**Hand-over after the customer visit: adjustable dumbbell for home use**

The customer sells fitness equipment to people who train in a flat or a garage and have no room for a rack. They want one adjustable dumbbell, with a stand that holds the weights not in use. Volume is 60,000 a year.

What they need:

- Lightest weight 3 kg or less, heaviest at least 20 kg. No step above 1.5 kg up to 10 kg, and none above 3 kg beyond that.
- A new weight in under 10 s, without tools or handling loose weights.
- Away from the stand, the chosen weight must survive a 10 N m twist by hand. A half-made choice must not let the dumbbell be lifted.
- Put back 3 mm out of place, it should find its own way home.
- On its stand it must fit a shelf space 500 mm long, 240 mm wide and 220 mm high.
- It ships as one parcel, 30 kg at most with packing.
- The grip should be 28 to 40 mm thick across a 90 mm hand.
- It will be set down hard, though not dropped: 25 g on the weights, with no part left bent.
- People grab whatever sticks out. Allow 100 N there, sideways or upward.
- Rooms run from 5 to 35 °C and can be damp. It must still adjust freely, not scratch a wooden floor and not clang.

Ex-works cost should stay under 80 euros, stand included. It need not fit any other weights or bars. Materials, processes and suppliers are open.

**Design reasoning**

**Fifteen weights from five plates**

The steps decide the layout. One way is a rod that slides out of the handle and picks up plates in order, from the inside outward. Each plate then adds only one weight. From a 2.3 kg handle, steps of 1.5 kg to 10 kg and 3 kg beyond need nine plates a side to reach 20 kg. That is too much iron handling and moulding for 80 euros.

If each plate can be taken or left on its own, far fewer will do. Four a side just manage: 0.75, 1.5, 3 and 3.6 kg with a 2.3 kg handle make 20.0 kg. But the light steps then sit at their 1.5 kg limit, with nothing left for casting scatter. I take five: 3.40, 3.40, 2.27, 1.13 and 0.57 kg. Of their 32 combinations I use fifteen.

A dial at each end turns a stack of discs, one for each plate, with the dial itself serving the smallest. Fifteen settings are 24° apart. At a radius of 37.5 mm each gets a flat of 2 × 37.5 × tan 12° = 15.9 mm, enough for a 10 mm hook. All 32 combinations would leave 7.4 mm.

**Taking a plate, or leaving it**

The plates stand upright in the tray, 5 mm apart, each with a 30 mm slot open upward. The handle comes down through the slots. Each plate has a steel hook below the shaft, and each disc has lips that pass under it. A lip lifts the plate; a gap lets the disc rise past the hook. The hook overlaps the lip by 3.7 mm along the shaft.

At 25 g a 3.4 kg plate puts 3.4 × 9.81 × 25 = 834 N on its lip. The force acts 2.1 mm from the lip's root, which is about 16 mm wide and 4.5 mm thick: 834 × 2.1 / 54 = 32 MPa. Glass-filled nylon carries that, as its strength is about 100 MPa even when moist. The hook is harder pressed, as the last section shows.

Plates must not swing round the shaft. A bridge 27 mm wide lies in all the slots, screwed to the housing at one end and held by a tongue under the dial's rim at the other. Two keys on the housing, tied by a cross rib, take its side load.

The heaviest plates sit innermost. The housing, which carries the lock, reaches 17 mm into a hollow in the first plate, and that saves 34 mm of overall length.

The shaft is 20 mm C45 bar. With all plates on and the hand in the middle, the moment is about 13 N m, so the stress is 13,000 / 785 = 17 MPa. The grip tube is pinned to the shaft, and its flattened ends key the housings.

**Locked in the hand, free in the tray**

Two sprung balls click into a steel index disc at each setting. Each spring is compressed 1.94 mm at 4.5 N/mm, about 8.7 N, and the two together give 0.36 N m before friction. That feels right for a hand, but is far from 10 N m, so a positive lock is needed. A catch worked by the user would add an action at each end. I let the tray do it: a tapered boss pushes a button up 3.5 mm, and a 45° ramp draws an acetal pin out of the index disc. A spring returns the pin when the handle rises.

The bare handle must release both locks by its own weight, 2.3 × 9.81 = 23 N. Each spring pushes 2.6 N at full stroke. With ramp friction I estimate 5 to 6.5 N a button, greased, so 13 N at most.

The index disc also has fifteen folded teeth, half a step from the settings. With a dial halfway, a tooth lies under a steel clip in the tray and the handle stays down. At a true setting the 8 mm nose of the clip passes between the 7 mm teeth.

Damp swells nylon. The turning stack therefore has 0.9 mm of end play, against an estimated growth of 0.4 mm, and the detent springs take up the slack.

**Iron, skins and the cost target**

Most of the mass is plate, so cost is decided there. Thick steel plate would need cutting out, then milling for the hollow and the recesses. Grey iron from an automatic sand-moulding line has those shapes cast in, with drafted sides and no sand cores. The smallest plate needs only 4 mm of metal, thin for sand casting, so that one is blanked from steel.

Painted iron would chip, clang and mark floors. Each core gets a polypropylene skin, moulded over it in one shot: 2.2 to 2.6 mm thick over most of the cast ones, 2 to 4 mm on the blank.

At 60,000 a year the other plastic pieces are injection moulded too: tray, dials, caps and lock covers in ABS; housings, bridges and selector discs in PA6-GF30; buttons in PA6; lock pins in acetal. Hooks, clips and index discs come off progressive dies and are zinc plated. The shaft is faced, drilled and tapped from bright bar. The grip is turned from tube, chromed, and has a TPE sleeve moulded on.

Bought parts are the M10 end bolts and their washers, 6 mm balls, a 5 × 26 spring pin, screws and rubber feet. The springs are coiled to order.

**Putting it together**

Clips, feet and label go on the tray. Hooks are screwed to the skinned plates, which then stand in their pockets. Each housing gets its greased button, pin and spring, then the cover.

The grip goes on the shaft and is pinned. With one end up, I press on the housing, drop in detent springs and balls, lay on the index disc and screw down the bridge. Four selector discs follow; one long and two short lugs let each fit at one angle only. Then come dial, washers and bolt with thread locker. The other end is built the same way, and the caps snap in last. With both dials at the lightest weight, the handle is then lowered between the plates. If it is put together at full weight instead, each plate goes on just before its disc.

**Against the hand-over note**

- **Range:** met by estimate, 2.3 to 23.7 kg.
- **Steps:** met by estimate; at most 1.2 kg up to 10 kg and 2.3 kg beyond.
- **Change in 10 s:** to be tested.
- **10 N m twist:** to be tested. The pin takes 10 / 0.035 = 286 N, or 11 MPa in shear and about 30 MPa in bending, against some 65 MPa for acetal. The lug flanks in the index disc see about 41 MPa if all three share the load.
- **Half-made choice:** missed if only one dial is turned. The clip blocks a dial between settings, which is to be tested, but passes two unequal settings. The dials must be coupled; how has still to be worked out.
- **Finding its way home:** to be tested. Bevels and bosses should gather about 4 mm.
- **Shelf space:** met, 448 × 210 × 199.5 mm.
- **Parcel:** about 24.5 kg with the tray, by estimate, which leaves 5.5 kg for packing. Met.
- **Grip:** met. The sleeve is 31.5 to 35 mm thick. The bare tube beside it is 27 mm, 1 mm too thin, so the sleeve is 96 mm long and reaches 3 mm past a 90 mm hand on each side. The tube is plain for 102 mm, which leaves the mould 3 mm at each end to close on.
- **25 g set-down:** to be tested, after a change to the hooks. On the two heaviest plates the hook's bend sees 834 × 4.05 / 10.42 = 324 MPa. DC01 yields at 280 MPa at most and would keep a set of 0.1 mm by estimate, or more in soft strip. The third plate's hooks see 216 MPa, which soft strip may not bear either. All hooks are therefore of S420MC strip, which yields at 420 MPa or more. If only the hook's end bears on the lip, though, the bend sees 834 × 5.55 / 10.42 = 444 MPa, more than the strip is sure to bear. The lip's 1° draft favours just that contact, so the hook's tab must be made wider or thicker before release. The hooks are then to be tested at 25 g, like the other pieces.
- **100 N on what sticks out:** to be tested. The bridge's neck has the smallest margin, with an estimated 83 MPa at its corner.
- **Damp and temperature:** free turning is to be tested. The mould's pins leave bare spots of iron on the plates, which can rust. The cores need a rust-proof coat before moulding, or the spots a seal; the model has neither.
- **Floor and noise:** skins and rubber feet serve both; to be tested.
- **Cost:** not costed, so the 80 euros are unproven until pieces, tools and assembly have been priced. Cast cores, few plates and moulded parts serve it; the grip turned from heavy tube works against it.

Other trade-offs remain. The tray is open below and weighs only about 0.7 kg, so its rubber feet alone keep it from sliding. A thumb can still reach the lock button off the tray, which allows a dial to be reset but also misused, and a plate can then drop on a foot. The button must be out of a finger's reach; whether the tray's boss, now 10 mm wide, can then still find it from 3 mm aside has to be checked. The model below still lacks the coupled dials, the shielded button, the stronger hooks and the rust protection, and all of these hold up its release. The dials have ticks, but the weight figures are still missing from the model. They are to be pad-printed beside the ticks in white, 5 mm high, in the hollows of the rim.

design.py (build123d, millimetres) builds the pieces and their assembly, and ends with product, the parts list, where each made piece names the folder of its shop programs. Its other words: bodies: what moves as one, the first standing still; joins: how the copies of a body hold; joints: a tree, each at 0 in the pose drawn; stops: copies that meet at the end of a range; followers: pushed along until they touch; springs: their two ends; order: each copy with the way it comes from, and how far; show: about six seconds of the product at work; yearly: how many are made in a year; spec: the ratings, loads, sizes and flows of such a product. Part 1 of 2:

FILE: design.py
"""Dial-select dumbbell, 2.3 to 24 kg, in its tray. Pieces on the shaft have z along it, outward, and y up."""
from collections import namedtuple
from functools import cache
from math import acos, atan, cos, degrees, radians, sin, sqrt, tan

from build123d import *


AXIS_H = 101  # shaft above the floor
WALL, PLAY, DRAFT, LEAST_DRAFT = 3, 0.2, 1, 0.6
SETTINGS = 15
STEP = 360 / SETTINGS

# Plates, inner to outer: mass, inner face from the middle, thickness, radius, foot below the axis, disc recess, widest line, skin, and the settings that lift it
Plate = namedtuple("Plate", "kg at thick radius foot recess parting skin lifted")
PLATES = {
    "A": Plate(3.40, 72, 32, 105, 95, 4, 22, 2.2, (8, 9, 10, 11, 12, 13, 14)),
    "B": Plate(3.40, 109, 22, 105, 95, 4, 11, 2.3, (10, 11, 12, 13, 14)),
    "C": Plate(2.27, 136, 18, 99, 92, 4, 7, 2.2, (4, 5, 6, 7, 9, 12, 13, 14)),
    "D": Plate(1.13, 159, 14, 89, 83, 4, 4.4, 2.6, (2, 3, 6, 7, 8, 11, 13, 14)),
    "E": Plate(0.57, 178, 10, 80, 74, 1.5, 4, 2.6, (1, 3, 5, 7, 14)),
}
BLANK_T = 4  # core E is steel plate, the others are cast
SLOT_W, HORN_R, EDGE_R, CROWN_R, RIM_TAPER, RIM_DRAFT = 30, 18, 2.5, 8, 17, 2
RECESS_R, RECESS_BLEND = 44, 7
FOOT_EDGE = 2
NEST_R, NEST_DEPTH, NEST_FLARE = 61.5, 18, (58, 72)  # the housing's room in plate A
GROOVE_DEPTH, GROOVE_W, GROOVE_FROM, GROOVE_PITCH, GROOVE_END = 0.7, 2.4, 4.4, 3.6, 53  # on the rim they are steps, so that they draw
HOOK_T, HOOK_BEND, HOOK_TAB = 2.5, 1.3, 10
HOOK_W, HOOK_TOP, HOOK_DROP, HOOK_CORNER = 34, 21, 36.6, 3
HOOK_KNEE = HOOK_DROP - HOOK_T - HOOK_BEND
HOOK_SCREWS = [(-11, -27), (11, -27)]
LOCATORS, LOCATOR_D, SUPPORT_D, SPRUE_Y = [(-29, 28), (29, 28)], 6, 9, -60  # the pins that hold a core in its skin's mould
GATE_W, GATE_SPAN = 32, (-1.6, 2.2)  # the pad on a core's foot, about its widest line
SCREW_D, SCREW_HOLE, HEAD_D = 3, 3.4, 6.72  # ISO 10642 M3
HOUSING_HEAD_D = 5.5  # thread-forming screws for plastics
HOUSING_SCREW_L, PILOT_D = 12, 2.2

# Selector discs and index disc
DISC_R, DISC_T, LIP_R, LIP_H, END_PLAY = 42, 3.5, 37.5, 4.3, 0.6
HUB_R, LUG_R, LUG_H, LUG_PLAY, LIP_GAP, LIP_FILLET = 14.3, 13.6, 3, 0.06, 1, 0.8
ROOT_R, ROOT_H, RIB_R = 16, 3, 29.5
LEAD_IN, LEAD_DEPTH = 2.2, 3  # the bevels that find the gaps between the plates: along the shaft, and inward
LUGS = [(90, 80), (222, 36), (318, 36)]  # middle and width in degrees: one long, two short
INDEX_T, INDEX_R, INDEX_BEND = 2, 48.5, 2
TOOTH_R, TOOTH_W, TOOTH_H = 53.5, 7, 9
DETENT_R, DETENT_D, BALL_D, DETENT_ANGLES = 25.5, 3.8, 6, (-90 - 4 * STEP, -90 + 4 * STEP)

# Shaft and grip
SHAFT_D, BOLT_D, TAP_DRILL, TAP_DEPTH, DRILL_DEPTH = 20, 10, 8.5, 26, 32
BORE, CLOSE_BORE = SHAFT_D + PLAY, SHAFT_D + PLAY / 2  # in what turns, and in the grip and the housings
GRIP_D, GRIP_L, COLLAR_D, COLLAR_T, COLLAR_R = 27, 112, 33, 2, 3
SPIGOT_L, SPIGOT_FLATS, CRUSH = 14, 24, 0.04
CROSS_PIN_D, CROSS_PIN_L, CROSS_PIN_AT = 5, 26, (GRIP_L + SPIGOT_L) / 2  # ISO 8752
SLEEVE_L, SLEEVE_END_D, SLEEVE_D = 96, 31.5, 35

# Housing, with bridge and lock cover; their z runs from the housing's face
HOUSING_AT, HOUSING_R, HOUSING_L, FACE_R, BEVEL_L = 60, 59, 29, 45, 14
BOSS_R, BOSS_H = 19.5, HOUSING_AT - GRIP_L / 2
SOCKET_R, BEARING_Z, THRUST_Z, HOUSING_FLAT = 16.6, 22.5, 27, 54.5
DETENT_FLOOR, TEETH_Z, TEETH_WINDOW, THUMB_W, LEAD_FROM = 4, 18.2, 25, 18, -10
THRUST_PLAY = 0.7  # lets the turning stack scatter in length and its nylon swell; the detent springs take it up
INDEX_Z = THRUST_Z + THRUST_PLAY
ARC_IN, ARC_OUT, SCREW_R, SUNK = 23.5, 43, 33.5, 1.5
FOOT_ARC, FOOT_SCREW, COVER_ARC, COVER_SCREW = 53, 37, 46, 28.5  # degrees each side
BRIDGE_W, BRIDGE_L, BRIDGE_SEAT, BRIDGE_LOW, NECK_FOOT, NECK_Z = 27, 129.8, 57.5, 43.5, 41, 12
BRIDGE_ROWS = [(-2, 65.5, 11, 64.5), (50, 66, 7.5, 63.5), (90, 63, 5, 59.5), (115, 58.5, 3, 54), (131, 53, 1, 48)]  # z, crown, its half width, shoulder
POINTER_Z, POINTER_L, POINTER_W, POINTER_DEPTH = 116, 6, 3.6, 0.5
BRIDGE_RIBS = (13, 35, 57, 80, 103, 127.5)
TONGUE_W, TONGUE_L, TONGUE_R = 18, 8, 47.3  # the bridge's end, under the dial's rim
KEY_W, KEY_H, KEY_L, KEY_SPAN = 3, 3, 12, 19.9  # two ribs on the housing, between the bridge's walls, tied by a cross rib at their loaded end

# Lock
LOCK_R, PIN_D, PIN_BACK, LOCK_W, LOCK_TOP, LOCK_LOW = 35, 6, 7, 11, 25, 41
GUIDE_Z, BUTTON_T, BUTTON_LOW, BUTTON_STROKE, RAMP = 24, 8, 47, 3.5, 45
PAD_Z, PAD_T = 5, 2.8  # the button's thumb pad, inboard of the index teeth
SPRING_PEG_W, SPRING_PEG_T, SPRING_PEG_H = 5, 1.8, 3  # on the lock cover's back
PIN_STROKE = BUTTON_STROKE * tan(radians(RAMP))
PIN_TIP = THRUST_Z - 0.6  # withdrawn
RAMP_Z = GUIDE_Z - BUTTON_T  # the ramp's foot, and the spring's seat in the pin
CLIP_T, CLIP_W, CLIP_BEND, CLIP_H, CLIP_NOSE, CLIP_NECK = 2.5, 8, 3.8, 26, 9.5, 11
CLIP_FOOT, CLIP_FOOT_W, CLIP_HOLE, CLIP_SPAN, CLIP_BORE = 26, 32, 11, 20, 3.9
CLIP_AT, CLIP_LOW = HOUSING_AT + 15, BUTTON_LOW + 0.5

# Dial and end cap; their z runs from the dial's face
DIAL_AT, DIAL_L, DIAL_R, DIAL_FRONT_R = 210, 18, 50.7, 49.5
TAB_ROOM, RIM_IN_R, RIM_LAND = 2, 47.4, 1  # lip ring and bevelled rim stand back from plate E's hook, and pass it when that plate stays
DISH_R, DISH_H, CREST_R = 35, 4, 45.5
SCALLOP_R, SCALLOP_W, SCALLOP_SLOPE, TICK_FROM, TICK_L = 50, 18.6, 9, 2, 6
CUP_R, CUP_DEPTH, CAP_FACE_R = 22.8, 15.5, 19.5
CATCH_Z, BARB, ARM_W, ARM_T, ARM_ANGLES, PRY_W = 2 - CUP_DEPTH, 0.7, 8, 1.1, (0, 120, 240), 5
GATE_FLAT = 0.5  # on the cap's skirt
WASHER_D, WASHER_T = 30, 2.5  # ISO 7093 M10
NYLON_BORE, NYLON_D, NYLON_T = 21, 37, 3  # DIN 125 for M20; thicker than the detent springs lift the stack, so it stays on the shaft
SHAFT_L = 2 * (DIAL_AT - CUP_DEPTH + NYLON_T + PLAY)

# Springs: wire, outside, active coils, free length
LOCK_SPRING = (0.5, 6.5, 16, 29)
DETENT_SPRING = (0.9, 5.6, 14, 21)  # when free, it leaves its ball nearly half sunk in the greased pocket

# Tray
TRAY_W, TRAY_L, SIDE_BOW, END_BOW, CORNER_R = 210, 448, 14, 11, 55
DECK, RIM_H, CRADLE_H, CRADLE = 36, 12, 18, [(80, 90), (60, 206)]
APRON_R, APRON_Y, APRON_H = 148, 52, 4
PLINTH_IN, PLINTH_LOW, SADDLE_W, SADDLE_Y = 9, 1, 40, (59.5, 89)
POCKET_PLAY, FUNNEL, FUNNEL_H = 0.3, 1.5, 3
GUIDE_W, GUIDE_L, GUIDE_SLOPE = 10, 8, 25  # top of the boss that enters the housing and presses its button
FOOT_D, FOOT_H, FEET = 20, 3, [(x, y) for x in (-44, 44) for y in (-120, 120)]
LABEL_W, LABEL_L, LABEL_T, LABEL_R, LABEL_X = 23, 130, 0.2, 1, -83.5

BASE = (Align.CENTER, Align.CENTER, Align.MIN)
TOP = (Align.CENTER, Align.CENTER, Align.MAX)
NEXT = dict(zip("ABCD", "BCDE"))
DISC_AT = {k: PLATES[n].at - END_PLAY for k, n in NEXT.items()}  # each disc's flat face
HUB_FROM = dict(zip(PLATES, [HOUSING_AT + INDEX_Z + INDEX_T, *DISC_AT.values()]))
FLOOR_AT = {k: p.at + p.thick - p.recess for k, p in PLATES.items()}  # each plate's recess floor


def polar(r, angle):
    return r * cos(radians(angle)), r * sin(radians(angle))


FOOT_SCREWS = [polar(SCREW_R, 90 + s * FOOT_SCREW) for s in (1, -1)]
COVER_SCREWS = [polar(SCREW_R, 270 + s * COVER_SCREW) for s in (-1, 1)]
DETENTS = [polar(DETENT_R, a) for a in DETENT_ANGLES]
BALL_Z = INDEX_Z - sqrt(BALL_D**2 - DETENT_D**2) / 2
LOCK_SPRING_L = RAMP_Z - SUNK
DETENT_SPRING_L = BALL_Z - sqrt((BALL_D / 2) ** 2 - (DETENT_SPRING[1] / 2 - DETENT_SPRING[0]) ** 2) - DETENT_FLOOR
CLIP_SEAT = AXIS_H - CLIP_LOW - CLIP_H + CLIP_T  # height of the bosses that the clip is screwed to
CLIP_SCREWS = [(s * CLIP_SPAN / 2, CLIP_AT - CLIP_HOLE) for s in (-1, 1)]
SADDLE_H = AXIS_H - HOUSING_FLAT


def turned(*points):
    """The solid of a profile of (radius, z) points."""
    with BuildPart() as part:
        with BuildSketch(Plane.XZ):
            Polygon(*points, align=None)
        revolve(axis=Axis.Z)
    return part.part


def sector(inner, outer, middle, width, corner=0):
    """A piece of a ring, with rounded corners."""
    with BuildSketch() as sketch:
        with BuildLine():
            arcs = [CenterArc((0, 0), r, middle - width / 2, width) for r in (inner, outer)]
            for end in (0, 1):
                Line(arcs[0] @ end, arcs[1] @ end)
        make_face()
        if corner:
            fillet(sketch.vertices(), corner)
    return sketch.sketch


def prism(shape, z0, z1, taper=DRAFT):
    """A sketch drawn from z0 to z1, narrowing by the taper."""
    solids = []
    for face in shape.faces():
        with BuildPart() as part:
            extrude(face.moved(Pos(Z=z0)), amount=abs(z1 - z0), dir=(0, 0, z1 - z0))
            if taper:
                draft(part.faces().filter_by(Plane.XY, reverse=True), Plane((0, 0, z0), z_dir=(0, 0, z1 - z0)), taper)
        solids += part.solids()
    return Part(solids)


def side_view(width, *points):
    """A prism across x, from its outline: (z, y) for each corner, or (z, y, radius) for a rounded one."""
    with BuildPart() as part:
        with BuildSketch(Plane.ZY) as outline:
            Polygon(*[point[:2] for point in points], align=None)
            for z, y, radius in [point for point in points if point[2:]]:
                fillet(outline.vertices().sort_by_distance((z, y, 0))[0], radius)
        extrude(amount=width / 2, both=True)
    return part.part


def level(part, z):
    """The edges that lie flat at z."""
    return [e for e in part.edges() if all(abs((e @ t).Z - z) < 1e-4 for t in (0, 0.5, 1))]


def flat(shape, *sizes, at=((0, 0),)):
    """A sketch of one simple shape, at one place or several."""
    with BuildSketch() as sketch:
        with Locations(*at):
            shape(*sizes)
    return sketch.sketch


def band(width, low, high):
    """A rectangle centred on x, between two heights."""
    return flat(Rectangle, width, high - low, at=[(0, (low + high) / 2)])


# ---------------------------------------------------------------- plates


def plate_outline(p, inset):
    with BuildSketch() as sketch:
        Circle(p.radius - inset)
        with Locations((0, p.radius)):
            SlotCenterToCenter(2 * p.radius, SLOT_W + 2 * inset, rotation=90, mode=Mode.SUBTRACT)
        fillet(sketch.vertices().group_by(Axis.Y)[-1], HORN_R - inset)
    return sketch.sketch


def nest_outline(inset):
    """Room for the housing, flared toward the horns, and a way down for the tray's saddle."""
    r, (start, flare), far = NEST_R + inset, NEST_FLARE, 2 * NEST_R
    with BuildSketch() as sketch:
        Circle(r)
        Polygon((r, 0), (r, start), (r + flare / 3, start + flare), (-r - flare / 3, start + flare), (-r, start), (-r, 0), align=None)
        Rectangle(SADDLE_W + 7 + 2 * inset, 2 * far)
        fillet([v for v in sketch.vertices() if -r < v.Y < -1 or abs(v.Y - start) < 0.01], 12)
    return sketch.sketch


def rim_edges(part, p):
    """The edges of the faces that meet at the parting line."""
    return [e for f in part.faces() if level(f, p.parting) for e in f.edges()]


def under_foot(p, skin):
    """The foot is level across the plate's thickness, so that a plate left in the tray stands upright; a core's has draft."""
    y, rise = skin - p.foot, p.thick * tan(radians(RIM_DRAFT)) * bool(skin)
    return side_view(2 * p.radius, (p.parting - p.thick, y + rise), (p.parting, y), (p.parting + p.thick, y + rise), (p.parting + p.thick, 2 * y), (p.parting - p.thick, 2 * y))


@cache
def plate_body(key, skin=0):
    """A plate's outer form; with skin, that of its cast core."""
    p, thin, edge = PLATES[key], min(skin, HOOK_T), 1 if skin else EDGE_R
    with BuildSketch() as recess:
        with Locations((0, p.radius)):
            SlotCenterToCenter(2 * p.radius, 2 * (RECESS_R + thin / 3), rotation=90)
    with BuildPart() as part:
        add(prism(plate_outline(p, skin), p.parting, p.thick - skin, RIM_TAPER))
        add(prism(plate_outline(p, skin), p.parting, thin, RIM_DRAFT))
        add(prism(recess.sketch, p.thick - p.recess - HOOK_T * bool(skin), p.thick, -degrees(atan(RECESS_BLEND / p.recess))), mode=Mode.SUBTRACT)
        if key == "A":
            add(prism(nest_outline(thin), NEST_DEPTH + thin, 0, -RIM_DRAFT), mode=Mode.SUBTRACT)
        rim = rim_edges(part, p)
        fillet([e for e in part.edges() if e not in rim and abs((e @ 0).Z - (e @ 1).Z) < 1e-4], 1.6 * edge)
        rim = rim_edges(part, p)
        fillet([e for e in rim if rim.count(e) == 1], edge)
        if not skin:
            fillet(level(part, p.parting), CROWN_R)
        add(under_foot(p, skin), mode=Mode.SUBTRACT)
        if not skin:
            fillet(part.faces().sort_by(Axis.Y)[0].edges(), FOOT_EDGE)
    return part.part


def hook_outline(grow=0):
    with BuildSketch() as sketch:
        add(band(HOOK_W + 2 * grow, -HOOK_KNEE - grow, -HOOK_TOP + grow))
        fillet(sketch.vertices(), HOOK_CORNER + grow)
    return sketch.sketch


def mould_pins(key):
    """Sprung pins hold the core from both faces at its horns and wings, and from behind at the hook's seat and the sprue. Two locate it by its holes."""
    p = PLATES[key]
    pairs = LOCATORS + [polar(0.8 * p.radius, a) for a in (-55, -125)]
    with BuildPart() as pins:
        add(prism(flat(Circle, SUPPORT_D / 2, at=pairs), p.parting, p.thick + 1, -DRAFT))
        add(prism(flat(Circle, SUPPORT_D / 2, at=[*pairs, *HOOK_SCREWS, (0, SPRUE_Y)]), p.parting, -1, -DRAFT))
        add(raw_core(key), mode=Mode.SUBTRACT)
        add(prism(flat(Circle, LOCATOR_D / 2, at=LOCATORS), -1, p.thick + 1, 0))
    return pins.part


@cache
def plate_form(key):
    """The skin's outside: rim grooves, the marks of the mould's pins, and a window in which the hook sits on the core."""
    p = PLATES[key]
    floor, slope = p.thick - p.recess, tan(radians(RIM_TAPER))
    grooves = []
    for n in range(0 if key == "E" else 2):
        z = p.thick - GROOVE_FROM - n * GROOVE_PITCH
        r = p.radius - (z - p.parting) * slope - GROOVE_DEPTH
        grooves.append([(r, z), (r + 2, z), (r + 2, z + 3), (r - 0.05, z + 3)])
    for z, way, inside in {"A": [(0, 1, 5), (0, 1, 11)], "E": [(p.thick, -1, 4.5), (p.thick, -1, 4.5 + GROOVE_PITCH)]}.get(key, []):
        r = p.radius - inside
        grooves.append([(r, z - way), (r, z), (r - 0.4, z + way * GROOVE_DEPTH), (r - GROOVE_W + 0.4, z + way * GROOVE_DEPTH), (r - GROOVE_W, z), (r - GROOVE_W, z - way)])
    with BuildPart() as cuts:
        for points in grooves:
            r, z = points[0]
            half = degrees(acos((NEST_R + 6 if z < 0 else GROOVE_END) / r))
            with BuildSketch(*[Plane.XZ.rotated((0, 0, side - half)) for side in (0, 180)]):
                Polygon(*points, align=None)
            revolve(axis=Axis.Z, revolution_arc=2 * half)
        add([prism(window, floor - HOOK_T, p.thick, -DRAFT) for window in (hook_outline(PLAY), band(HOOK_TAB + 2 * PLAY, -HOOK_DROP - PLAY, -HOOK_TOP - 1))])
    with BuildPart() as part:
        add(plate_body(key))
        add([cuts.part, mould_pins(key)], mode=Mode.SUBTRACT)
    return part.part


def ingate(p, length):
    """The way of the iron into a core's foot, to this length beyond it."""
    foot = p.skin - p.foot
    return [prism(band(GATE_W, foot - length, foot + 1.5), p.parting, p.parting + z, DRAFT) for z in GATE_SPAN]


def blank_outline(p):
    with BuildSketch() as sketch:
        add(plate_outline(p, p.skin))
        split(bisect_by=Plane.XZ.offset(p.foot - p.skin), keep=Keep.BOTTOM)
        fillet(sketch.vertices().group_by(Axis.Y)[0], HORN_R)
    return sketch.sketch


@cache
def raw_core(key):
    """A core without its holes: cast iron, 5 thick at least, or for the thinnest plate a steel blank."""
    p = PLATES[key]
    with BuildPart() as part:
        if key == "E":
            add(prism(blank_outline(p), p.parting - BLANK_T / 2, p.parting + BLANK_T / 2, 0))
        else:
            add([plate_body(key, p.skin), *ingate(p, 0)])
    return part.part


def make_plate_core(key):
    with BuildPart() as part:
        add(raw_core(key))
        with Locations(*HOOK_SCREWS):
            Hole(SCREW_D / 2)  # M3
        with Locations(*LOCATORS):
            Hole(LOCATOR_D / 2)
    return part.part


def make_plate_skin(key):
    with BuildPart() as part:
        add(plate_form(key))
        add(raw_core(key), mode=Mode.SUBTRACT)
    return part.part


def make_hook():
    """Its leg lies flush in the plate's recess; the tab stands over the next disc's lip."""
    with BuildPart() as part:
        add(prism(hook_outline(), -HOOK_T, 0, 0))
        add(side_view(HOOK_TAB, (-HOOK_T, 1 - HOOK_KNEE), (0, 1 - HOOK_KNEE), (0, HOOK_T - HOOK_DROP, HOOK_BEND), (LIP_H, HOOK_T - HOOK_DROP),
                      (LIP_H, -HOOK_DROP), (-HOOK_T, -HOOK_DROP, HOOK_BEND + HOOK_T)))
        with Locations(*HOOK_SCREWS):
            CounterSinkHole(SCREW_HOLE / 2, HEAD_D / 2, counter_sink_angle=90)
    return part.part


# ---------------------------------------------------------------- turning stack


def lugs(grow=0):
    """One long and two short keys, so that the stack fits at one angle only."""
    with BuildSketch() as sketch:
        for middle, width in LUGS:
            add(sector(BORE / 2 - 2, LUG_R + grow, middle, width + 2 * degrees(grow / LUG_R)))
    return sketch.sketch


def lips(key):
    """A lip for each run of settings that lifts this plate, with a flat for the hook's tab at each setting. The dial is drawn at its last setting."""
    lifted = PLATES[key].lifted
    with BuildSketch() as sketch:
        for first in [n for n in lifted if n - 1 not in lifted]:
            count = next(k for k in range(SETTINGS) if first + k not in lifted)
            add(sector(LIP_R - 1, DISC_R + 2, 270 + STEP * (first + (count + 1) / 2), STEP * count - LIP_GAP))
        RegularPolygon(LIP_R, SETTINGS, major_radius=False, rotation=270 + STEP / 2, mode=Mode.SUBTRACT)
    return sketch.sketch


def disc_envelope(lip_h=LIP_H):
    """The room of a disc with its lips, bevelled on both sides."""
    r, inner, tip = DISC_R - 0.05, DISC_R - LEAD_DEPTH, -DISC_T - lip_h
    return turned((0, 0), (inner, 0), (r, -LEAD_IN), (DISC_R, -DISC_T), (r, tip + LEAD_IN), (inner, tip), (0, tip))


def hub(top, length):
    """A hub down to -length, with the lugs at its end."""
    with BuildPart() as part:
        add(prism(flat(Circle, HUB_R), top, -length, LEAST_DRAFT))
        add(prism(lugs(), -length, -length - LUG_H))
    return part.part


def bore(length):
    """The shaft's room in a hub, drafted both ways from its middle."""
    r, flare = BORE / 2, (length / 2 + LUG_H) * tan(radians(LEAST_DRAFT))
    return turned((0, LUG_H), (r + flare, LUG_H), (r, -length / 2), (r + flare, -length - LUG_H), (0, -length - LUG_H))


def make_selector_disc(key):
    """Carries the plate of the same letter on its lips, and backs it all round with the ring in which its ribs end."""
    length, tip = DISC_AT[key] - HUB_FROM[key], -DISC_T - LIP_H
    with BuildPart() as part:
        add(prism(flat(Circle, DISC_R + 4), -DISC_T, 0, 0))
        add(prism(lips(key), -DISC_T, tip))
        fillet([e for e in level(part, -DISC_T) if (e @ 0.5).length < DISC_R], LIP_FILLET)
        add(disc_envelope(), mode=Mode.INTERSECT)
        add(turned((RIB_R, -DISC_T), (RIB_R + 3.2, -DISC_T), (RIB_R + 2, tip), (RIB_R + 0.2, tip)))
        add(hub(-DISC_T, length))
        add(prism(flat(Circle, ROOT_R), -DISC_T, -DISC_T - ROOT_H, 25))
        with PolarLocations(0, SETTINGS):
            add(prism(band(2.2, HUB_R - 1, RIB_R + 1), -DISC_T, tip + PLAY))
        add(prism(lugs(LUG_PLAY), 0, -LUG_H - PLAY, 0), mode=Mode.SUBTRACT)
        add(bore(length), mode=Mode.SUBTRACT)
    return part.part

def index_holes():
    """Lock holes and detent seats: (x, y, diameter)."""
    return [(*polar(r, 270 + n * STEP), d) for r, d in ((LOCK_R, PIN_D + 3 * PLAY), (DETENT_R, DETENT_D)) for n in range(SETTINGS)]


def index_bore():
    with BuildSketch() as sketch:
        Circle(BORE / 2 + PLAY / 2)
        add(lugs(LUG_PLAY))
    return sketch.sketch

def make_index_disc():
    """Its teeth stand half a step from the settings, where they catch the tray's clip."""
    inner, tip = TOOTH_R - INDEX_T, INDEX_T - TOOTH_H
    tooth = side_view(TOOTH_W, (0, INDEX_R - 2), (INDEX_T, INDEX_R - 2), (INDEX_T, TOOTH_R, INDEX_BEND + INDEX_T), (tip, TOOTH_R), (tip, inner), (0, inner, INDEX_BEND))
    with BuildPart() as part:
        with BuildSketch():
            Circle(INDEX_R)
            add(index_bore(), mode=Mode.SUBTRACT)
            for x, y, d in index_holes():
                with Locations((x, y)):
                    Circle(d / 2, mode=Mode.SUBTRACT)
        extrude(amount=INDEX_T)
        with PolarLocations(0, SETTINGS):
            add(tooth)
    return part.part


def dial_cup():
    """Room for the end bolt and the cap."""
    return prism(flat(Circle, CUP_R), -CUP_DEPTH, 1, -LEAST_DRAFT)


def make_dial():
    """A scallop and a tick for each setting; its own lips carry plate E."""
    length, lip_root, lip_h = DIAL_AT - HUB_FROM["E"], FLOOR_AT["E"] + LIP_H + TAB_ROOM - DIAL_AT, LIP_H + TAB_ROOM - END_PLAY
    floor = Plane((0, SCALLOP_R, 1 - DIAL_L), x_dir=(-1, 0, 0), z_dir=(0, cos(radians(SCALLOP_SLOPE)), sin(radians(SCALLOP_SLOPE))))
    with BuildPart() as scallop:
        with BuildSketch(floor):
            with BuildLine():
                RadiusArc((0, 0), (SCALLOP_W / 2, 13), -14)
                Polyline((SCALLOP_W / 2, 13), (SCALLOP_W / 2 + 0.3, DIAL_L + DISH_H), (0, DIAL_L + DISH_H))
                mirror(about=Plane.YZ)
            make_face()
        extrude(amount=3)
        tick = SCALLOP_R - (TICK_FROM + TICK_L - 1) * tan(radians(SCALLOP_SLOPE))
        with BuildSketch(mode=Mode.PRIVATE) as groove:
            Polygon((-1, tick), (1, tick), (2.8, tick + 1.4), (-2.8, tick + 1.4), align=None)
        add(prism(groove.sketch, TICK_FROM - DIAL_L, TICK_FROM - DIAL_L + TICK_L + 2, -DRAFT))
    with BuildPart() as part:
        add(turned((0, 0), (DISH_R, 0), (CREST_R, DISH_H), (DIAL_FRONT_R, 0), (DIAL_R, -DIAL_L), (0, -DIAL_L)))
        fillet(level(part, DISH_H), 1.2)
        with PolarLocations(0, SETTINGS):
            add(scallop.part, mode=Mode.SUBTRACT)
        add(turned((0, -WALL), (DISH_R - 3, -WALL), (CREST_R - 1.2, DISH_H - WALL - 0.5), (RIM_IN_R, lip_root), (DIAL_R - RIM_LAND, -DIAL_L), (0, -DIAL_L)), mode=Mode.SUBTRACT)
        rib = prism(band(2.2, CUP_R + 1, LIP_R + 1), -0.5, -CUP_DEPTH, LEAST_DRAFT)
        add([  # lip ring, lips, cup, hub and ribs
            turned((LIP_R - 0.2, 0.5), (DISC_R + 0.2, 0.5), (DISC_R, lip_root), (LIP_R, lip_root)),
            *prism(lips("E"), lip_root, lip_root - lip_h).intersect(disc_envelope(lip_h).moved(Pos(Z=lip_root + DISC_T))).solids(),
            prism(flat(Circle, CUP_R + WALL), 1 - WALL, -CUP_DEPTH - WALL),
            hub(-CUP_DEPTH - WALL, length),
            *[rib.rotate(Axis.Z, 30 + 60 * n) for n in range(6)],
        ])
        window = prism(band(ARM_W + 1, CUP_R - 1.5, CUP_R + WALL + 1), -CUP_DEPTH - WALL, CATCH_Z + BARB - PLAY / 2)  # for a barb of the cap
        add([dial_cup(), bore(length - CUP_DEPTH).moved(Pos(Z=-CUP_DEPTH)), *[window.rotate(Axis.Z, a) for a in ARM_ANGLES]], mode=Mode.SUBTRACT)
    return part.part


def gate_flat(wall=0):
    """Sets the cap's skirt back, so that the gate's vestige clears the dial; with wall, the skirt's inside."""
    r = CUP_R - PLAY - GATE_FLAT - wall
    return side_view(CUP_R, (0, r - 0.15), (CATCH_Z, r), (-CUP_DEPTH, r), (-CUP_DEPTH, CUP_R), (0, CUP_R)).rotate(Axis.Z, -90)


def cap_envelope():
    r = CUP_R - PLAY
    with BuildPart() as part:
        add(turned((0, 0), (CAP_FACE_R - 1, 0), (CAP_FACE_R, -0.3), (r - 0.1, -2.6), (r, CATCH_Z), (r - 0.05, -CUP_DEPTH), (0, -CUP_DEPTH)))
        add(gate_flat(), mode=Mode.SUBTRACT)
    return part.part


def make_end_cap():
    """Stands on the floor of the dial's cup; three arms of its skirt snap into the windows, and let go when it is pried at its notch."""
    r, inner = CUP_R - PLAY, CUP_R - PLAY - ARM_T
    half, slit = degrees(ARM_W / 2 / r), prism(band(2, inner - 2, r + 2), -CUP_DEPTH, -3.6)
    with BuildPart() as part:
        add(cap_envelope())
        with BuildPart(mode=Mode.SUBTRACT):
            add(turned((inner, -CUP_DEPTH), (inner - 0.2, -3.6), (CAP_FACE_R - 0.5, -2), (0, -2), (0, -CUP_DEPTH)))
            add(gate_flat(ARM_T), mode=Mode.SUBTRACT)
        with BuildSketch(*[Plane.XZ.rotated((0, 0, 90 + a - half)) for a in ARM_ANGLES]):  # barbs
            Polygon((r - 0.5, CATCH_Z + BARB + 0.5), (r + BARB, CATCH_Z), (r + BARB, CATCH_Z - 0.4), (r - 0.1, -CUP_DEPTH), (r - 0.5, -CUP_DEPTH), align=None)
        revolve(axis=Axis.Z, revolution_arc=2 * half)
        add([slit.rotate(Axis.Z, a + side * (half + 2.3)) for a in ARM_ANGLES for side in (-1, 1)], mode=Mode.SUBTRACT)
        add(prism(band(PRY_W, -r - 1, -CAP_FACE_R - 1), -CUP_DEPTH, 0), mode=Mode.SUBTRACT)
    return part.part


# ---------------------------------------------------------------- handle


def cross_hole():
    """For the spring pin that keys the grip to the shaft, under the near housing."""
    with BuildPart() as part:
        with Locations((0, 0, CROSS_PIN_AT)):
            Cylinder(CROSS_PIN_D / 2, COLLAR_D, rotation=(0, 90, 0))
    return part.part


def make_shaft():
    end, tip = SHAFT_L / 2, TAP_DRILL / 2 * tan(radians(20))
    with BuildPart() as part:
        add(turned((0, 0), (SHAFT_D / 2, 0), (SHAFT_D / 2, end - 0.5), (SHAFT_D / 2 - 0.5, end), (BOLT_D / 2, end), (BOLT_D / 2, end - TAP_DEPTH),
                   (TAP_DRILL / 2, end - TAP_DEPTH), (TAP_DRILL / 2, end - DRILL_DEPTH), (0, end - DRILL_DEPTH - tip)))
        mirror(about=Plane.XY)
        add(cross_hole(), mode=Mode.SUBTRACT)
    return part.part


def spigot(grow=0):
    """The grip's flattened end, which keys the housing."""
    with BuildSketch() as sketch:
        Circle(GRIP_D / 2 + grow)
        Rectangle(2 * GRIP_D, SPIGOT_FLATS + 2 * grow, mode=Mode.INTERSECT)
    return sketch.sketch


def make_grip_tube():  # knurled under the sleeve, but drawn plain
    r, end = GRIP_D / 2, GRIP_L / 2
    with BuildPart() as part:
        with BuildSketch(Plane.XZ):
            with BuildLine():
                Polyline((r, end - COLLAR_T - COLLAR_R), (r, 0), (0, 0), (0, end), (COLLAR_D / 2, end), (COLLAR_D / 2, end - COLLAR_T))
                RadiusArc((r, end - COLLAR_T - COLLAR_R), (COLLAR_D / 2, end - COLLAR_T), COLLAR_R)
            make_face()
        revolve(axis=Axis.Z)
        add(prism(spigot(), end, end + SPIGOT_L, 0))
        mirror(about=Plane.XY)
        Hole(CLOSE_BORE / 2)
        add(cross_hole(), mode=Mode.SUBTRACT)
    return part.part


def make_grip_sleeve():
    end = SLEEVE_L / 2
    with BuildPart() as part:
        with BuildSketch(Plane.XZ) as section:
            with BuildLine():
                ThreePointArc((SLEEVE_END_D / 2, -end), (SLEEVE_D / 2, 0), (SLEEVE_END_D / 2, end))
                Polyline((SLEEVE_END_D / 2, end), (GRIP_D / 2, end), (GRIP_D / 2, -end), (SLEEVE_END_D / 2, -end))
            make_face()
            fillet(section.vertices().group_by(Axis.X)[-1], 1)
        revolve(axis=Axis.Z)
    return part.part


def arc_plate(middle, half, grow=0):
    """The curved outline of the bridge's foot and of the lock cover."""
    return sector(ARC_IN - grow, ARC_OUT + grow, middle, 2 * half + 2 * degrees(grow / ARC_IN), 3)


def foot(grow=0):
    """The bridge's foot, its back drafted; with grow, its seat in the housing."""
    with BuildPart() as part:
        add(prism(arc_plate(90, FOOT_ARC, grow), -SUNK, SUNK, 0))
        add(side_view(4 * ARC_OUT, (-SUNK, 0), (SUNK - 0.5, 0), (SUNK, NECK_FOOT), (SUNK - 1.3, NECK_FOOT + 3), (-SUNK, NECK_FOOT + 3)), mode=Mode.INTERSECT)
    return part.part


def housing_body(wall=0):
    """The housing's outside, with its flat foot and the bridge's channel; with wall, the room inside."""
    face, lean = wall + 0.5 * bool(wall), wall * tan(radians(22.5))
    with BuildPart() as part:
        add(turned((0, wall / 2), (BOSS_R, wall / 2), (BOSS_R + 2, face), (FACE_R - lean, face), (HOUSING_R - wall - 0.3, BEVEL_L + lean), (HOUSING_R - wall, HOUSING_L), (0, HOUSING_L)))
        if not wall:
            fillet(part.edges().filter_by(GeomType.CIRCLE).group_by(Axis.Z)[0].sort_by(SortBy.RADIUS)[-1], 4)
            fillet(level(part, BEVEL_L), 2)
        add(prism(band(2 * HOUSING_R, -2 * HOUSING_R, wall - HOUSING_FLAT), TEETH_Z, 0, -LEAST_DRAFT), mode=Mode.SUBTRACT)
        add(prism(band(BRIDGE_W + 2 * (PLAY + wall), BRIDGE_SEAT - wall, 2 * HOUSING_R), HOUSING_L, 0, -LEAST_DRAFT), mode=Mode.SUBTRACT)
        with BuildPart(mode=Mode.SUBTRACT):
            add(prism(band(BRIDGE_W + 2 * (PLAY + wall) + 0.4, ARC_IN + 8, 2 * HOUSING_R), NECK_Z + 2 * wall, -1, -LEAST_DRAFT))
            add(side_view(HOUSING_R, (-1, ARC_IN), (SUNK + wall, ARC_IN), (SUNK + wall, NECK_FOOT - wall / 3), (NECK_Z + wall, BRIDGE_SEAT - wall / 3), (NECK_Z + wall, 2 * HOUSING_R), (-1, 2 * HOUSING_R)), mode=Mode.INTERSECT)
    return part.part


def grip_socket():
    """Drafted, but for eight crush ribs that make it tight on the grip's spigot."""
    with BuildSketch() as ribs:
        with GridLocations(8, 0, 2, 1):
            Rectangle(1.2, 2 * SOCKET_R)
        with GridLocations(0, 11, 1, 2):
            Rectangle(2 * SOCKET_R, 1.2)
        add(spigot(-CRUSH), mode=Mode.SUBTRACT)
    with BuildPart() as part:
        add(prism(spigot(PLAY / 2), BEARING_Z, -BOSS_H, -LEAST_DRAFT))
        add(prism(ribs.sketch, BEARING_Z, 1.5 - BOSS_H, 0), mode=Mode.SUBTRACT)
    return part.part


def housing_seats():
    """What opens toward the grip: the lock's chamber and the seats of foot, cover and grip."""
    return [
        prism(band(LOCK_W + 2 * PLAY, -LOCK_LOW - PLAY, -LOCK_TOP + PLAY), GUIDE_Z + PLAY, -1, -LEAST_DRAFT),
        foot(PLAY),
        prism(arc_plate(270, COVER_ARC, PLAY), SUNK, -1, 0),
        grip_socket(),
    ]


def rim_lead_in():
    """The bevel on the housing's lower rim, which finds its way past the horns of plate A."""
    with BuildPart() as part:
        add(turned((HOUSING_R - LEAD_IN, HOUSING_L), (HOUSING_R + 1, HOUSING_L - LEAD_IN - 1), (HOUSING_R + 1, HOUSING_L)))
        split(bisect_by=Plane.XZ.offset(-LEAD_FROM))
    return part.part


def make_housing():
    """Pressed on the grip, and steadied on the shaft at its other end."""
    screws, low = FOOT_SCREWS + COVER_SCREWS, -LOCK_LOW - PLAY
    with BuildPart() as ribs:  # and the cheeks of the thumb opening
        add([prism(band(2.2, SOCKET_R - 1, HOUSING_R - 2), BEVEL_L + 2, 1, -LEAST_DRAFT).rotate(Axis.Z, a - 90) for a in (*DETENT_ANGLES, -35, -145, 90)])
        add(prism(band(THUMB_W + 4.4, -HOUSING_R, low - 0.5), TEETH_Z - 1, 1, -LEAST_DRAFT))
        add(housing_body(WALL / 2), mode=Mode.INTERSECT)
    with BuildPart() as part:
        add(housing_body())
        add([housing_body(WALL), rim_lead_in()], mode=Mode.SUBTRACT)
        add(turned((0, -BOSS_H), (BOSS_R - 2.5, -BOSS_H), (BOSS_R, 0), (SOCKET_R, 1), (SOCKET_R - 0.3, THRUST_Z), (0, THRUST_Z)))
        keys = flat(Rectangle, KEY_W, KEY_H + 1, at=[(s * (KEY_SPAN - KEY_W) / 2, BRIDGE_SEAT + (KEY_H - 1) / 2) for s in (1, -1)])
        add([  # the bridge's keys, and bosses for the detents, the lock and the screws
            ribs.part,
            prism(keys, HOUSING_L, HOUSING_L - KEY_L, LEAST_DRAFT),
            prism(band(KEY_SPAN, BRIDGE_SEAT - 1, BRIDGE_SEAT + KEY_H), HOUSING_L, HOUSING_L - WALL, LEAST_DRAFT),
            prism(flat(Circle, BALL_D / 2 + 2.5, at=DETENTS), WALL, THRUST_Z - 0.1, LEAST_DRAFT),
            prism(band(LOCK_W + 5.6, low - 2.6, -LOCK_TOP + 2.8), WALL, THRUST_Z - 0.3, LEAST_DRAFT),
            prism(flat(Circle, 1.2 * SCREW_D, at=screws), WALL, HOUSING_SCREW_L),
        ])
        add([  # their holes, the openings for the button, a thumb and the index teeth, and the bearing
            prism(flat(Circle, BALL_D / 2, at=DETENTS), DETENT_FLOOR, THRUST_Z, -LEAST_DRAFT),
            prism(flat(Circle, PILOT_D / 2, at=screws), 0, HOUSING_SCREW_L, -LEAST_DRAFT),
            prism(flat(Circle, PIN_D / 2 + PLAY, at=[(0, -LOCK_R)]), GUIDE_Z, THRUST_Z, 0),
            prism(band(LOCK_W + 2 * PLAY, -HOUSING_R, low), RAMP_Z - 2, HOUSING_L, -LEAST_DRAFT),
            prism(band(THUMB_W, -HOUSING_R, low - 2.5), WALL + 0.5, HOUSING_L, -LEAST_DRAFT),
            prism(band(2 * TEETH_WINDOW, -HOUSING_R - 1, -BUTTON_LOW), TEETH_Z, HOUSING_L, -DRAFT),
            prism(flat(Circle, CLOSE_BORE / 2), BEARING_Z, THRUST_Z, 0),
            prism(flat(Circle, LUG_R + 2 * PLAY), BEARING_Z + WALL, THRUST_Z, -DRAFT),
        ], mode=Mode.SUBTRACT)
        add(housing_seats(), mode=Mode.SUBTRACT)
    return part.part


def beam(wall=0):
    """The bridge's crowned beam; with wall, the room under it."""
    with BuildPart() as part:
        for z, crown, half, shoulder in BRIDGE_ROWS:
            low = NECK_FOOT - 10 - wall
            points = [(BRIDGE_W / 2 - wall + (NECK_FOOT - low) * tan(radians(DRAFT)), low), (BRIDGE_W / 2 - wall - (shoulder - NECK_FOOT) * tan(radians(DRAFT)), shoulder - 0.8 * wall), (half * (1 - wall / 12), crown - wall)]
            with BuildSketch(Plane.XY.offset(z)):
                Polygon(*points, *[(-x, y) for x, y in points[::-1]], align=None)
        loft()
    return part.part


def bridge_underside():
    """The lower edge of the bridge, as (z, y): up the neck, over the housing, then down beside the discs."""
    return [(SUNK, NECK_FOOT), (NECK_Z - PLAY, BRIDGE_SEAT), (HOUSING_L + 2.5, BRIDGE_SEAT), (HOUSING_L + 4, BRIDGE_LOW), (BRIDGE_L, BRIDGE_LOW)]


def countersinks(places):
    """Room for the screws in the bridge's foot or the lock cover."""
    with BuildPart() as part:
        with Locations(*places):
            add(turned((0, -SUNK), (HOUSING_HEAD_D / 2, -SUNK), (SCREW_HOLE / 2, (HOUSING_HEAD_D - SCREW_HOLE) / 2 - SUNK), (SCREW_HOLE / 2, SUNK), (0, SUNK)))
    return part.part


def make_bridge():
    """Screwed to the housing by its foot, and held down at its far end by a tongue under the dial's rim."""
    top = max(row[1] for row in BRIDGE_ROWS) + 1
    with BuildPart() as hollow:  # between cross ribs
        add([side_view(BRIDGE_W, (a + 0.8, NECK_FOOT), (b - 0.8, NECK_FOOT), (b - 1.3, top), (a + 1.3, top)) for a, b in zip(BRIDGE_RIBS, BRIDGE_RIBS[1:])])
        add(beam(WALL), mode=Mode.INTERSECT)
    with BuildPart() as pointer:  # the dial's ticks are read against it
        with BuildSketch(Plane.ZX.offset(top)):
            Polygon((POINTER_Z, -POINTER_W / 2), (POINTER_Z + POINTER_L, 0), (POINTER_Z, POINTER_W / 2), align=None)
        extrude(amount=BRIDGE_LOW - top)
        add(beam().moved(Pos(Y=-POINTER_DEPTH)), mode=Mode.SUBTRACT)
    with BuildPart() as tongue:
        add(prism(flat(Circle, TONGUE_R), BRIDGE_L - 1, BRIDGE_L + TONGUE_L, 10))
        add(prism(band(TONGUE_W, BRIDGE_LOW, top), BRIDGE_L - 1, BRIDGE_L + TONGUE_L, 0), mode=Mode.INTERSECT)
    with BuildPart() as part:
        add(beam())
        add(side_view(2 * BRIDGE_W, (-SUNK, NECK_FOOT - 2), (0, NECK_FOOT - 2), *bridge_underside(), (BRIDGE_L - 0.5, top), (NECK_Z, top, 8), (-SUNK, NECK_FOOT + 1)), mode=Mode.INTERSECT)
        add([foot(), tongue.part])
        add([hollow.part, pointer.part, countersinks(FOOT_SCREWS)], mode=Mode.SUBTRACT)
    return part.part


def make_lock_cover():
    with BuildSketch() as peg, Locations((0, -LOCK_R)):  # two crossed ribs, thin enough to leave no sink in the face
        for angle in (0, 90):
            SlotOverall(SPRING_PEG_W, SPRING_PEG_T, rotation=angle)
    with BuildPart() as part:
        add(prism(arc_plate(270, COVER_ARC), SUNK, -SUNK))
        fillet(level(part, -SUNK), 0.6)
        add(prism(peg.sketch, SUNK, SUNK + SPRING_PEG_H))  # centres the lock spring
        add(countersinks(COVER_SCREWS), mode=Mode.SUBTRACT)
    return part.part


def ramp(rise):
    """Room inboard of the lock's ramp, which climbs by rise from the foot of the chamber."""
    top = -LOCK_LOW + rise / tan(radians(RAMP))
    return side_view(2 * LOCK_W, (0, -LOCK_LOW), (RAMP_Z, -LOCK_LOW), (RAMP_Z + rise, top), (RAMP_Z + rise, 0), (0, 0))


def make_lock_button():
    """Drawn pushed up by the tray's boss, on the pad that a thumb can press too. Its greased ramp drives the pin back; the slot's end stops its fall."""
    with BuildPart() as part:
        add(prism(band(LOCK_W, -BUTTON_LOW, -LOCK_TOP - 0.5), GUIDE_Z, RAMP_Z, LEAST_DRAFT))
        add(prism(band(LOCK_W, -BUTTON_LOW, PAD_T + PLAY - BUTTON_LOW), GUIDE_Z, PAD_Z, LEAST_DRAFT))
        add(ramp(BUTTON_T - 2), mode=Mode.SUBTRACT)
        with BuildSketch() as slot:
            with Locations((0, (WALL - BUTTON_LOW - LOCK_R + PIN_D / 2 + BUTTON_STROKE) / 2)):
                SlotOverall(BUTTON_LOW - WALL - LOCK_R + PIN_D / 2 + BUTTON_STROKE, PIN_D + 2 * PLAY, rotation=90)
        add(prism(slot.sketch, GUIDE_Z, RAMP_Z, -LEAST_DRAFT), mode=Mode.SUBTRACT)
    return part.part


def make_lock_pin():
    """Drawn withdrawn; its spring drives the nose into the index disc."""
    front = RAMP_Z + BUTTON_T - 2 - PIN_STROKE - PLAY
    with BuildPart() as part:
        add(prism(band(LOCK_W, -LOCK_LOW, -LOCK_TOP), PIN_BACK, front, LEAST_DRAFT))
        add(ramp(front - RAMP_Z), mode=Mode.INTERSECT)
        add(prism(flat(Circle, PIN_D / 2, at=[(0, -LOCK_R)]), RAMP_Z, PIN_TIP, LEAST_DRAFT))
        chamfer(level(part, PIN_TIP), 0.5)
        add(prism(band(LOCK_W - 3.2, -LOCK_R - 3.9, -LOCK_TOP - 2), PIN_BACK, RAMP_Z, LEAST_DRAFT), mode=Mode.SUBTRACT)
        add(prism(flat(Circle, 1.2, at=[(0, -LOCK_R)]), RAMP_Z, RAMP_Z + 7), mode=Mode.SUBTRACT)
    return part.part


# ---------------------------------------------------------------- tray


def tray_outline(inset):
    x, y = TRAY_W / 2 - inset, TRAY_L / 2 - inset
    corner = (x - SIDE_BOW, y - END_BOW)
    with BuildSketch() as sketch:
        with BuildLine():
            for s in (1, -1):
                ThreePointArc((s * corner[0], -corner[1]), (s * x, 0), (s * corner[0], corner[1]))
                ThreePointArc((-corner[0], s * corner[1]), (0, s * y), (corner[0], s * corner[1]))
        make_face()
        fillet(sketch.vertices(), CORNER_R - inset)
    return sketch.sketch

def pocket(p, wall=0):
    """A trough with a level floor, 45 degree sides and a funnel for one plate; with wall, its outside."""
    floor, top = AXIS_H - p.foot - wall, DECK + CRADLE_H
    with BuildPart() as part:
        for z, funnel in ((floor, 0), (top - FUNNEL_H, 0), (top + 0.1, FUNNEL)):
            with BuildSketch(Plane.XY.offset(z)), Locations((0, p.at + p.thick / 2)):
                Rectangle(2 * ((p.radius + POCKET_PLAY + wall) * sqrt(2) - AXIS_H + z), p.thick + 2 * (POCKET_PLAY + wall + funnel + (z - floor) * tan(radians(LEAST_DRAFT))))
        loft(ruled=True)
    return part.part

def cradle(wall=0):
    """The mound from which the dividers and the end wall are cut, hollowed for the dial."""
    with BuildPart() as part:
        for z, inset, corner in ((DECK - wall, wall / 2, 12), (DECK + CRADLE_H - wall, wall / 2 + CRADLE_H, 4)):
            (x0, y0), (x1, y1) = [(x - 1.2 * inset, y - inset * (y > 100)) for x, y in CRADLE]
            with BuildSketch(Plane.XY.offset(z)) as sketch:
                with BuildLine():
                    Polyline((x1, y1), (x0, y0), (-x0, y0), (-x1, y1))
                    SagittaArc((-x1, y1), (x1, y1), x1 / 10)
                make_face()
                fillet(sketch.vertices().group_by(Axis.Y)[-1], corner)
        loft(ruled=True)
        with Locations((0, PLATES["E"].at + WALL, AXIS_H)):
            Cylinder(DIAL_R + 2 + wall, 3 * DIAL_L, rotation=(-90, 0, 0), align=BASE, mode=Mode.SUBTRACT)
    return part.part


def apron(wall=0):
    """The low curved step in front of the largest plate."""
    with BuildPart() as part:
        add(prism(flat(Circle, APRON_R - wall / 3, at=[(0, APRON_Y + APRON_R)]), DECK - wall, DECK + APRON_H - wall, 60))
        split(bisect_by=Plane.XZ.offset(-PLATES["A"].at - 1), keep=Keep.TOP)
    return part.part


def saddle(wall=0):
    """The block on which a housing rests; with wall, the room under it."""
    return prism(band(SADDLE_W - 2 * wall, SADDLE_Y[0] + wall, SADDLE_Y[1] - wall), SADDLE_H - wall, 0, -DRAFT)


def guide(wall=0):
    """The tapered boss that steers a housing home, presses its button, and shields and backs the clip; with wall, the room in it."""
    back = CLIP_AT - PLAY - wall
    top = AXIS_H - BUTTON_LOW + (GUIDE_Z + HOUSING_AT - CLIP_AT) * tan(radians(LEAST_DRAFT)) - wall
    with BuildPart() as part:
        for z in (top, SADDLE_H - wall):
            flare = (top - z) * tan(radians(GUIDE_SLOPE))
            with BuildSketch(Plane.XY.offset(z)):
                add(band(GUIDE_W + 2 * flare - 1.3 * wall, CLIP_AT - GUIDE_L - flare + 0.7 * wall, back - (z - SADDLE_H) * tan(radians(DRAFT))))
        loft()
    return part.part


def clip_window():
    return prism(band(CLIP_W + 2 * PLAY, CLIP_AT - PLAY, CLIP_AT + CLIP_NOSE + PLAY), SADDLE_H, DECK, -DRAFT)


def clip_seat():
    """Two screw bosses under the saddle, each with a rib that backs the clip's foot from end to end."""
    with BuildSketch() as sketch:
        with Locations(*CLIP_SCREWS):
            Circle(4)
            with Locations((0, CLIP_HOLE - (CLIP_FOOT + CLIP_BEND) / 2)):
                Rectangle(2.4, CLIP_FOOT - CLIP_BEND)
    return prism(sketch.sketch, SADDLE_H, CLIP_SEAT, LEAST_DRAFT)


def make_tray():
    """Half is modelled and mirrored."""
    with BuildPart() as troughs:
        for p in PLATES.values():
            add(pocket(p, WALL))
    with BuildPart() as room:
        add(prism(tray_outline(WALL), DECK - RIM_H, DECK - WALL, 5))
        fillet(level(room, DECK - WALL), 2)
        add([cradle(WALL), apron(WALL)])
        add([troughs.part, clip_seat()], mode=Mode.SUBTRACT)
    with BuildPart() as under_saddle:
        add([saddle(WALL), guide(WALL)])
        add(clip_seat(), mode=Mode.SUBTRACT)
    with BuildPart() as pockets:
        for p in PLATES.values():
            add(pocket(p))
        add([saddle(), guide()], mode=Mode.SUBTRACT)
    with BuildSketch() as plinth:
        add(tray_outline(PLINTH_IN))
        add(tray_outline(PLINTH_IN + WALL), mode=Mode.SUBTRACT)
    with BuildPart() as part:
        add(prism(tray_outline(0), DECK - RIM_H, DECK, 5))
        fillet(level(part, DECK), 5)
        add([cradle(), apron()])
        add(room.part, mode=Mode.SUBTRACT)
        add([saddle().split(Plane.XY.offset(DECK), Keep.TOP), guide()])
        add(troughs.part.split(Plane.XY.offset(DECK - RIM_H), Keep.BOTTOM))
        add(prism(plinth.sketch, DECK - WALL, PLINTH_LOW, LEAST_DRAFT))
        add([pockets.part, under_saddle.part], mode=Mode.SUBTRACT)
        add([prism(flat(Circle, 1.4, at=CLIP_SCREWS), CLIP_SEAT, CLIP_SEAT + 12, LEAST_DRAFT), clip_window()], mode=Mode.SUBTRACT)
        split(bisect_by=Plane.XZ, keep=Keep.BOTTOM)
        mirror(about=Plane.XZ)
    return part.part


def make_release_clip():
    """Its nose passes between the index disc's teeth, and holds the handle back if a dial is half set."""
    t, h, r = CLIP_T, CLIP_H, CLIP_BEND
    with BuildPart() as part:
        add(side_view(CLIP_FOOT_W, (CLIP_NOSE, 0), (0, 0, r + t), (0, t - h, r), (-CLIP_FOOT, t - h), (-CLIP_FOOT, -h), (t, -h, r + t), (t, -t, r), (CLIP_NOSE, -t)))
        with BuildSketch():
            with GridLocations(CLIP_FOOT_W + CLIP_W, 0, 2, 1):
                RectangleRounded(CLIP_FOOT_W, 2 * CLIP_NECK, t / 2)
        extrude(amount=CLIP_NOSE, mode=Mode.SUBTRACT)
        with Locations(Plane.XZ.offset(h)), Locations(*[(x, y - CLIP_AT) for x, y in CLIP_SCREWS]):
            Hole(CLIP_BORE / 2, t)
    return part.part


def make_label():
    with BuildPart() as part:
        with BuildSketch():
            RectangleRounded(LABEL_W, LABEL_L, LABEL_R)
        extrude(amount=LABEL_T)
    return part.part


# ---------------------------------------------------------------- springs and bought parts


def ring(bore_d, outside, length):
    return turned((bore_d / 2, 0), (outside / 2, 0), (outside / 2, length), (bore_d / 2, length))


def make_lock_spring():
    wire, outside = LOCK_SPRING[:2]
    return ring(outside - 2 * wire, outside, LOCK_SPRING_L)


def make_detent_spring():
    wire, outside = DETENT_SPRING[:2]
    return ring(outside - 2 * wire, outside, DETENT_SPRING_L)


def make_countersunk_screw(length, head):
    r = SCREW_D / 2
    with BuildPart() as part:
        add(turned((0, 0), (head / 2, 0), (r, r - head / 2), (r, 0.3 - length), (r - 0.3, -length), (0, -length)))
        add(prism(flat(RegularPolygon, 2 / sqrt(3), 6), 0, -1.3, 0), mode=Mode.SUBTRACT)
    return part.part


def make_foot():
    return turned((0, 0), (FOOT_D / 2, 0), (FOOT_D / 2 - 1.6, -FOOT_H), (0, -FOOT_H))


def make_end_bolt():
    with BuildPart() as part:
        add(prism(flat(RegularPolygon, 16 / sqrt(3), 6), 0, 6.4, 0))
        Cylinder(BOLT_D / 2, 25, align=TOP)
    return part.part


def make_tapping_screw():
    return turned((0, 2.9), (2.25, 2.9), (3.3, 1.7), (3.3, 0), (1.75, 0), (1.75, -10.2), (0.35, -13), (0, -13))


def make_ball():
    with BuildPart() as part:
        Sphere(BALL_D / 2)
    return part.part


ENDS = [Pos(Z=AXIS_H) * Rot(Z=turn) * Rot(X=90) for turn in (0, 180)]  # near, far
FLIP = Rot(Y=180)


def both(z, points=((0, 0),)):
    """Places at z along the shaft: at the near end, then at the far end."""
    return [end * Pos(x, y, z) for end in ENDS for x, y in points]


if __name__ == "__main__":
    skin, core = ({k: make(k) for k in PLATES} for make in (make_plate_skin, make_plate_core))
    disc = {k: make_selector_disc(k) for k in DISC_AT}
    hook, hook_screw, screw = make_hook(), make_countersunk_screw(8, HEAD_D), make_countersunk_screw(HOUSING_SCREW_L, HOUSING_HEAD_D)
    housing, bridge, cover, button, pin = make_housing(), make_bridge(), make_lock_cover(), make_lock_button(), make_lock_pin()
    index_disc, dial, cap, clip = make_index_disc(), make_dial(), make_end_cap(), make_release_clip()
    assembly = Compound(children=[
        Location((0, 0, 0)) * make_tray(),  # Tray-1
        Location((LABEL_X, 0, DECK)) * make_label(),  # Label-1
        *[Pos(x, y, FOOT_H) * make_foot() for x, y in FEET],  # Rubber foot
        *[at * clip for at in both(CLIP_AT, [(0, -CLIP_LOW)])],  # Release clip
        *[at * Rot(X=90) * make_tapping_screw() for at in both(CLIP_AT - CLIP_HOLE, [(x, -CLIP_LOW - CLIP_H) for x, y in CLIP_SCREWS])],  # Clip screw
        *[at * skin["A"] for at in both(PLATES["A"].at)],  # Plate skin A
        *[at * skin["B"] for at in both(PLATES["B"].at)],  # Plate skin B
        *[at * skin["C"] for at in both(PLATES["C"].at)],  # Plate skin C
        *[at * skin["D"] for at in both(PLATES["D"].at)],  # Plate skin D
        *[at * skin["E"] for at in both(PLATES["E"].at)],  # Plate skin E
        *[at * core["A"] for at in both(PLATES["A"].at)],  # Plate core A
        *[at * core["B"] for at in both(PLATES["B"].at)],  # Plate core B
        *[at * core["C"] for at in both(PLATES["C"].at)],  # Plate core C
        *[at * core["D"] for at in both(PLATES["D"].at)],  # Plate core D
        *[at * core["E"] for at in both(PLATES["E"].at)],  # Plate core E
        *[at * hook for z in FLOOR_AT.values() for at in both(z)],  # Hook
        *[at * hook_screw for z in FLOOR_AT.values() for at in both(z, HOOK_SCREWS)],  # Hook screw
        ENDS[0] * make_shaft(),  # Shaft-1
        ENDS[0] * make_grip_tube(),  # Grip tube-1
        ENDS[0] * make_grip_sleeve(),  # Grip sleeve-1
        ENDS[0] * Pos(-CROSS_PIN_L / 2, 0, CROSS_PIN_AT) * Rot(Y=90) * ring(CROSS_PIN_D - 2, CROSS_PIN_D, CROSS_PIN_L),  # Cross pin-1
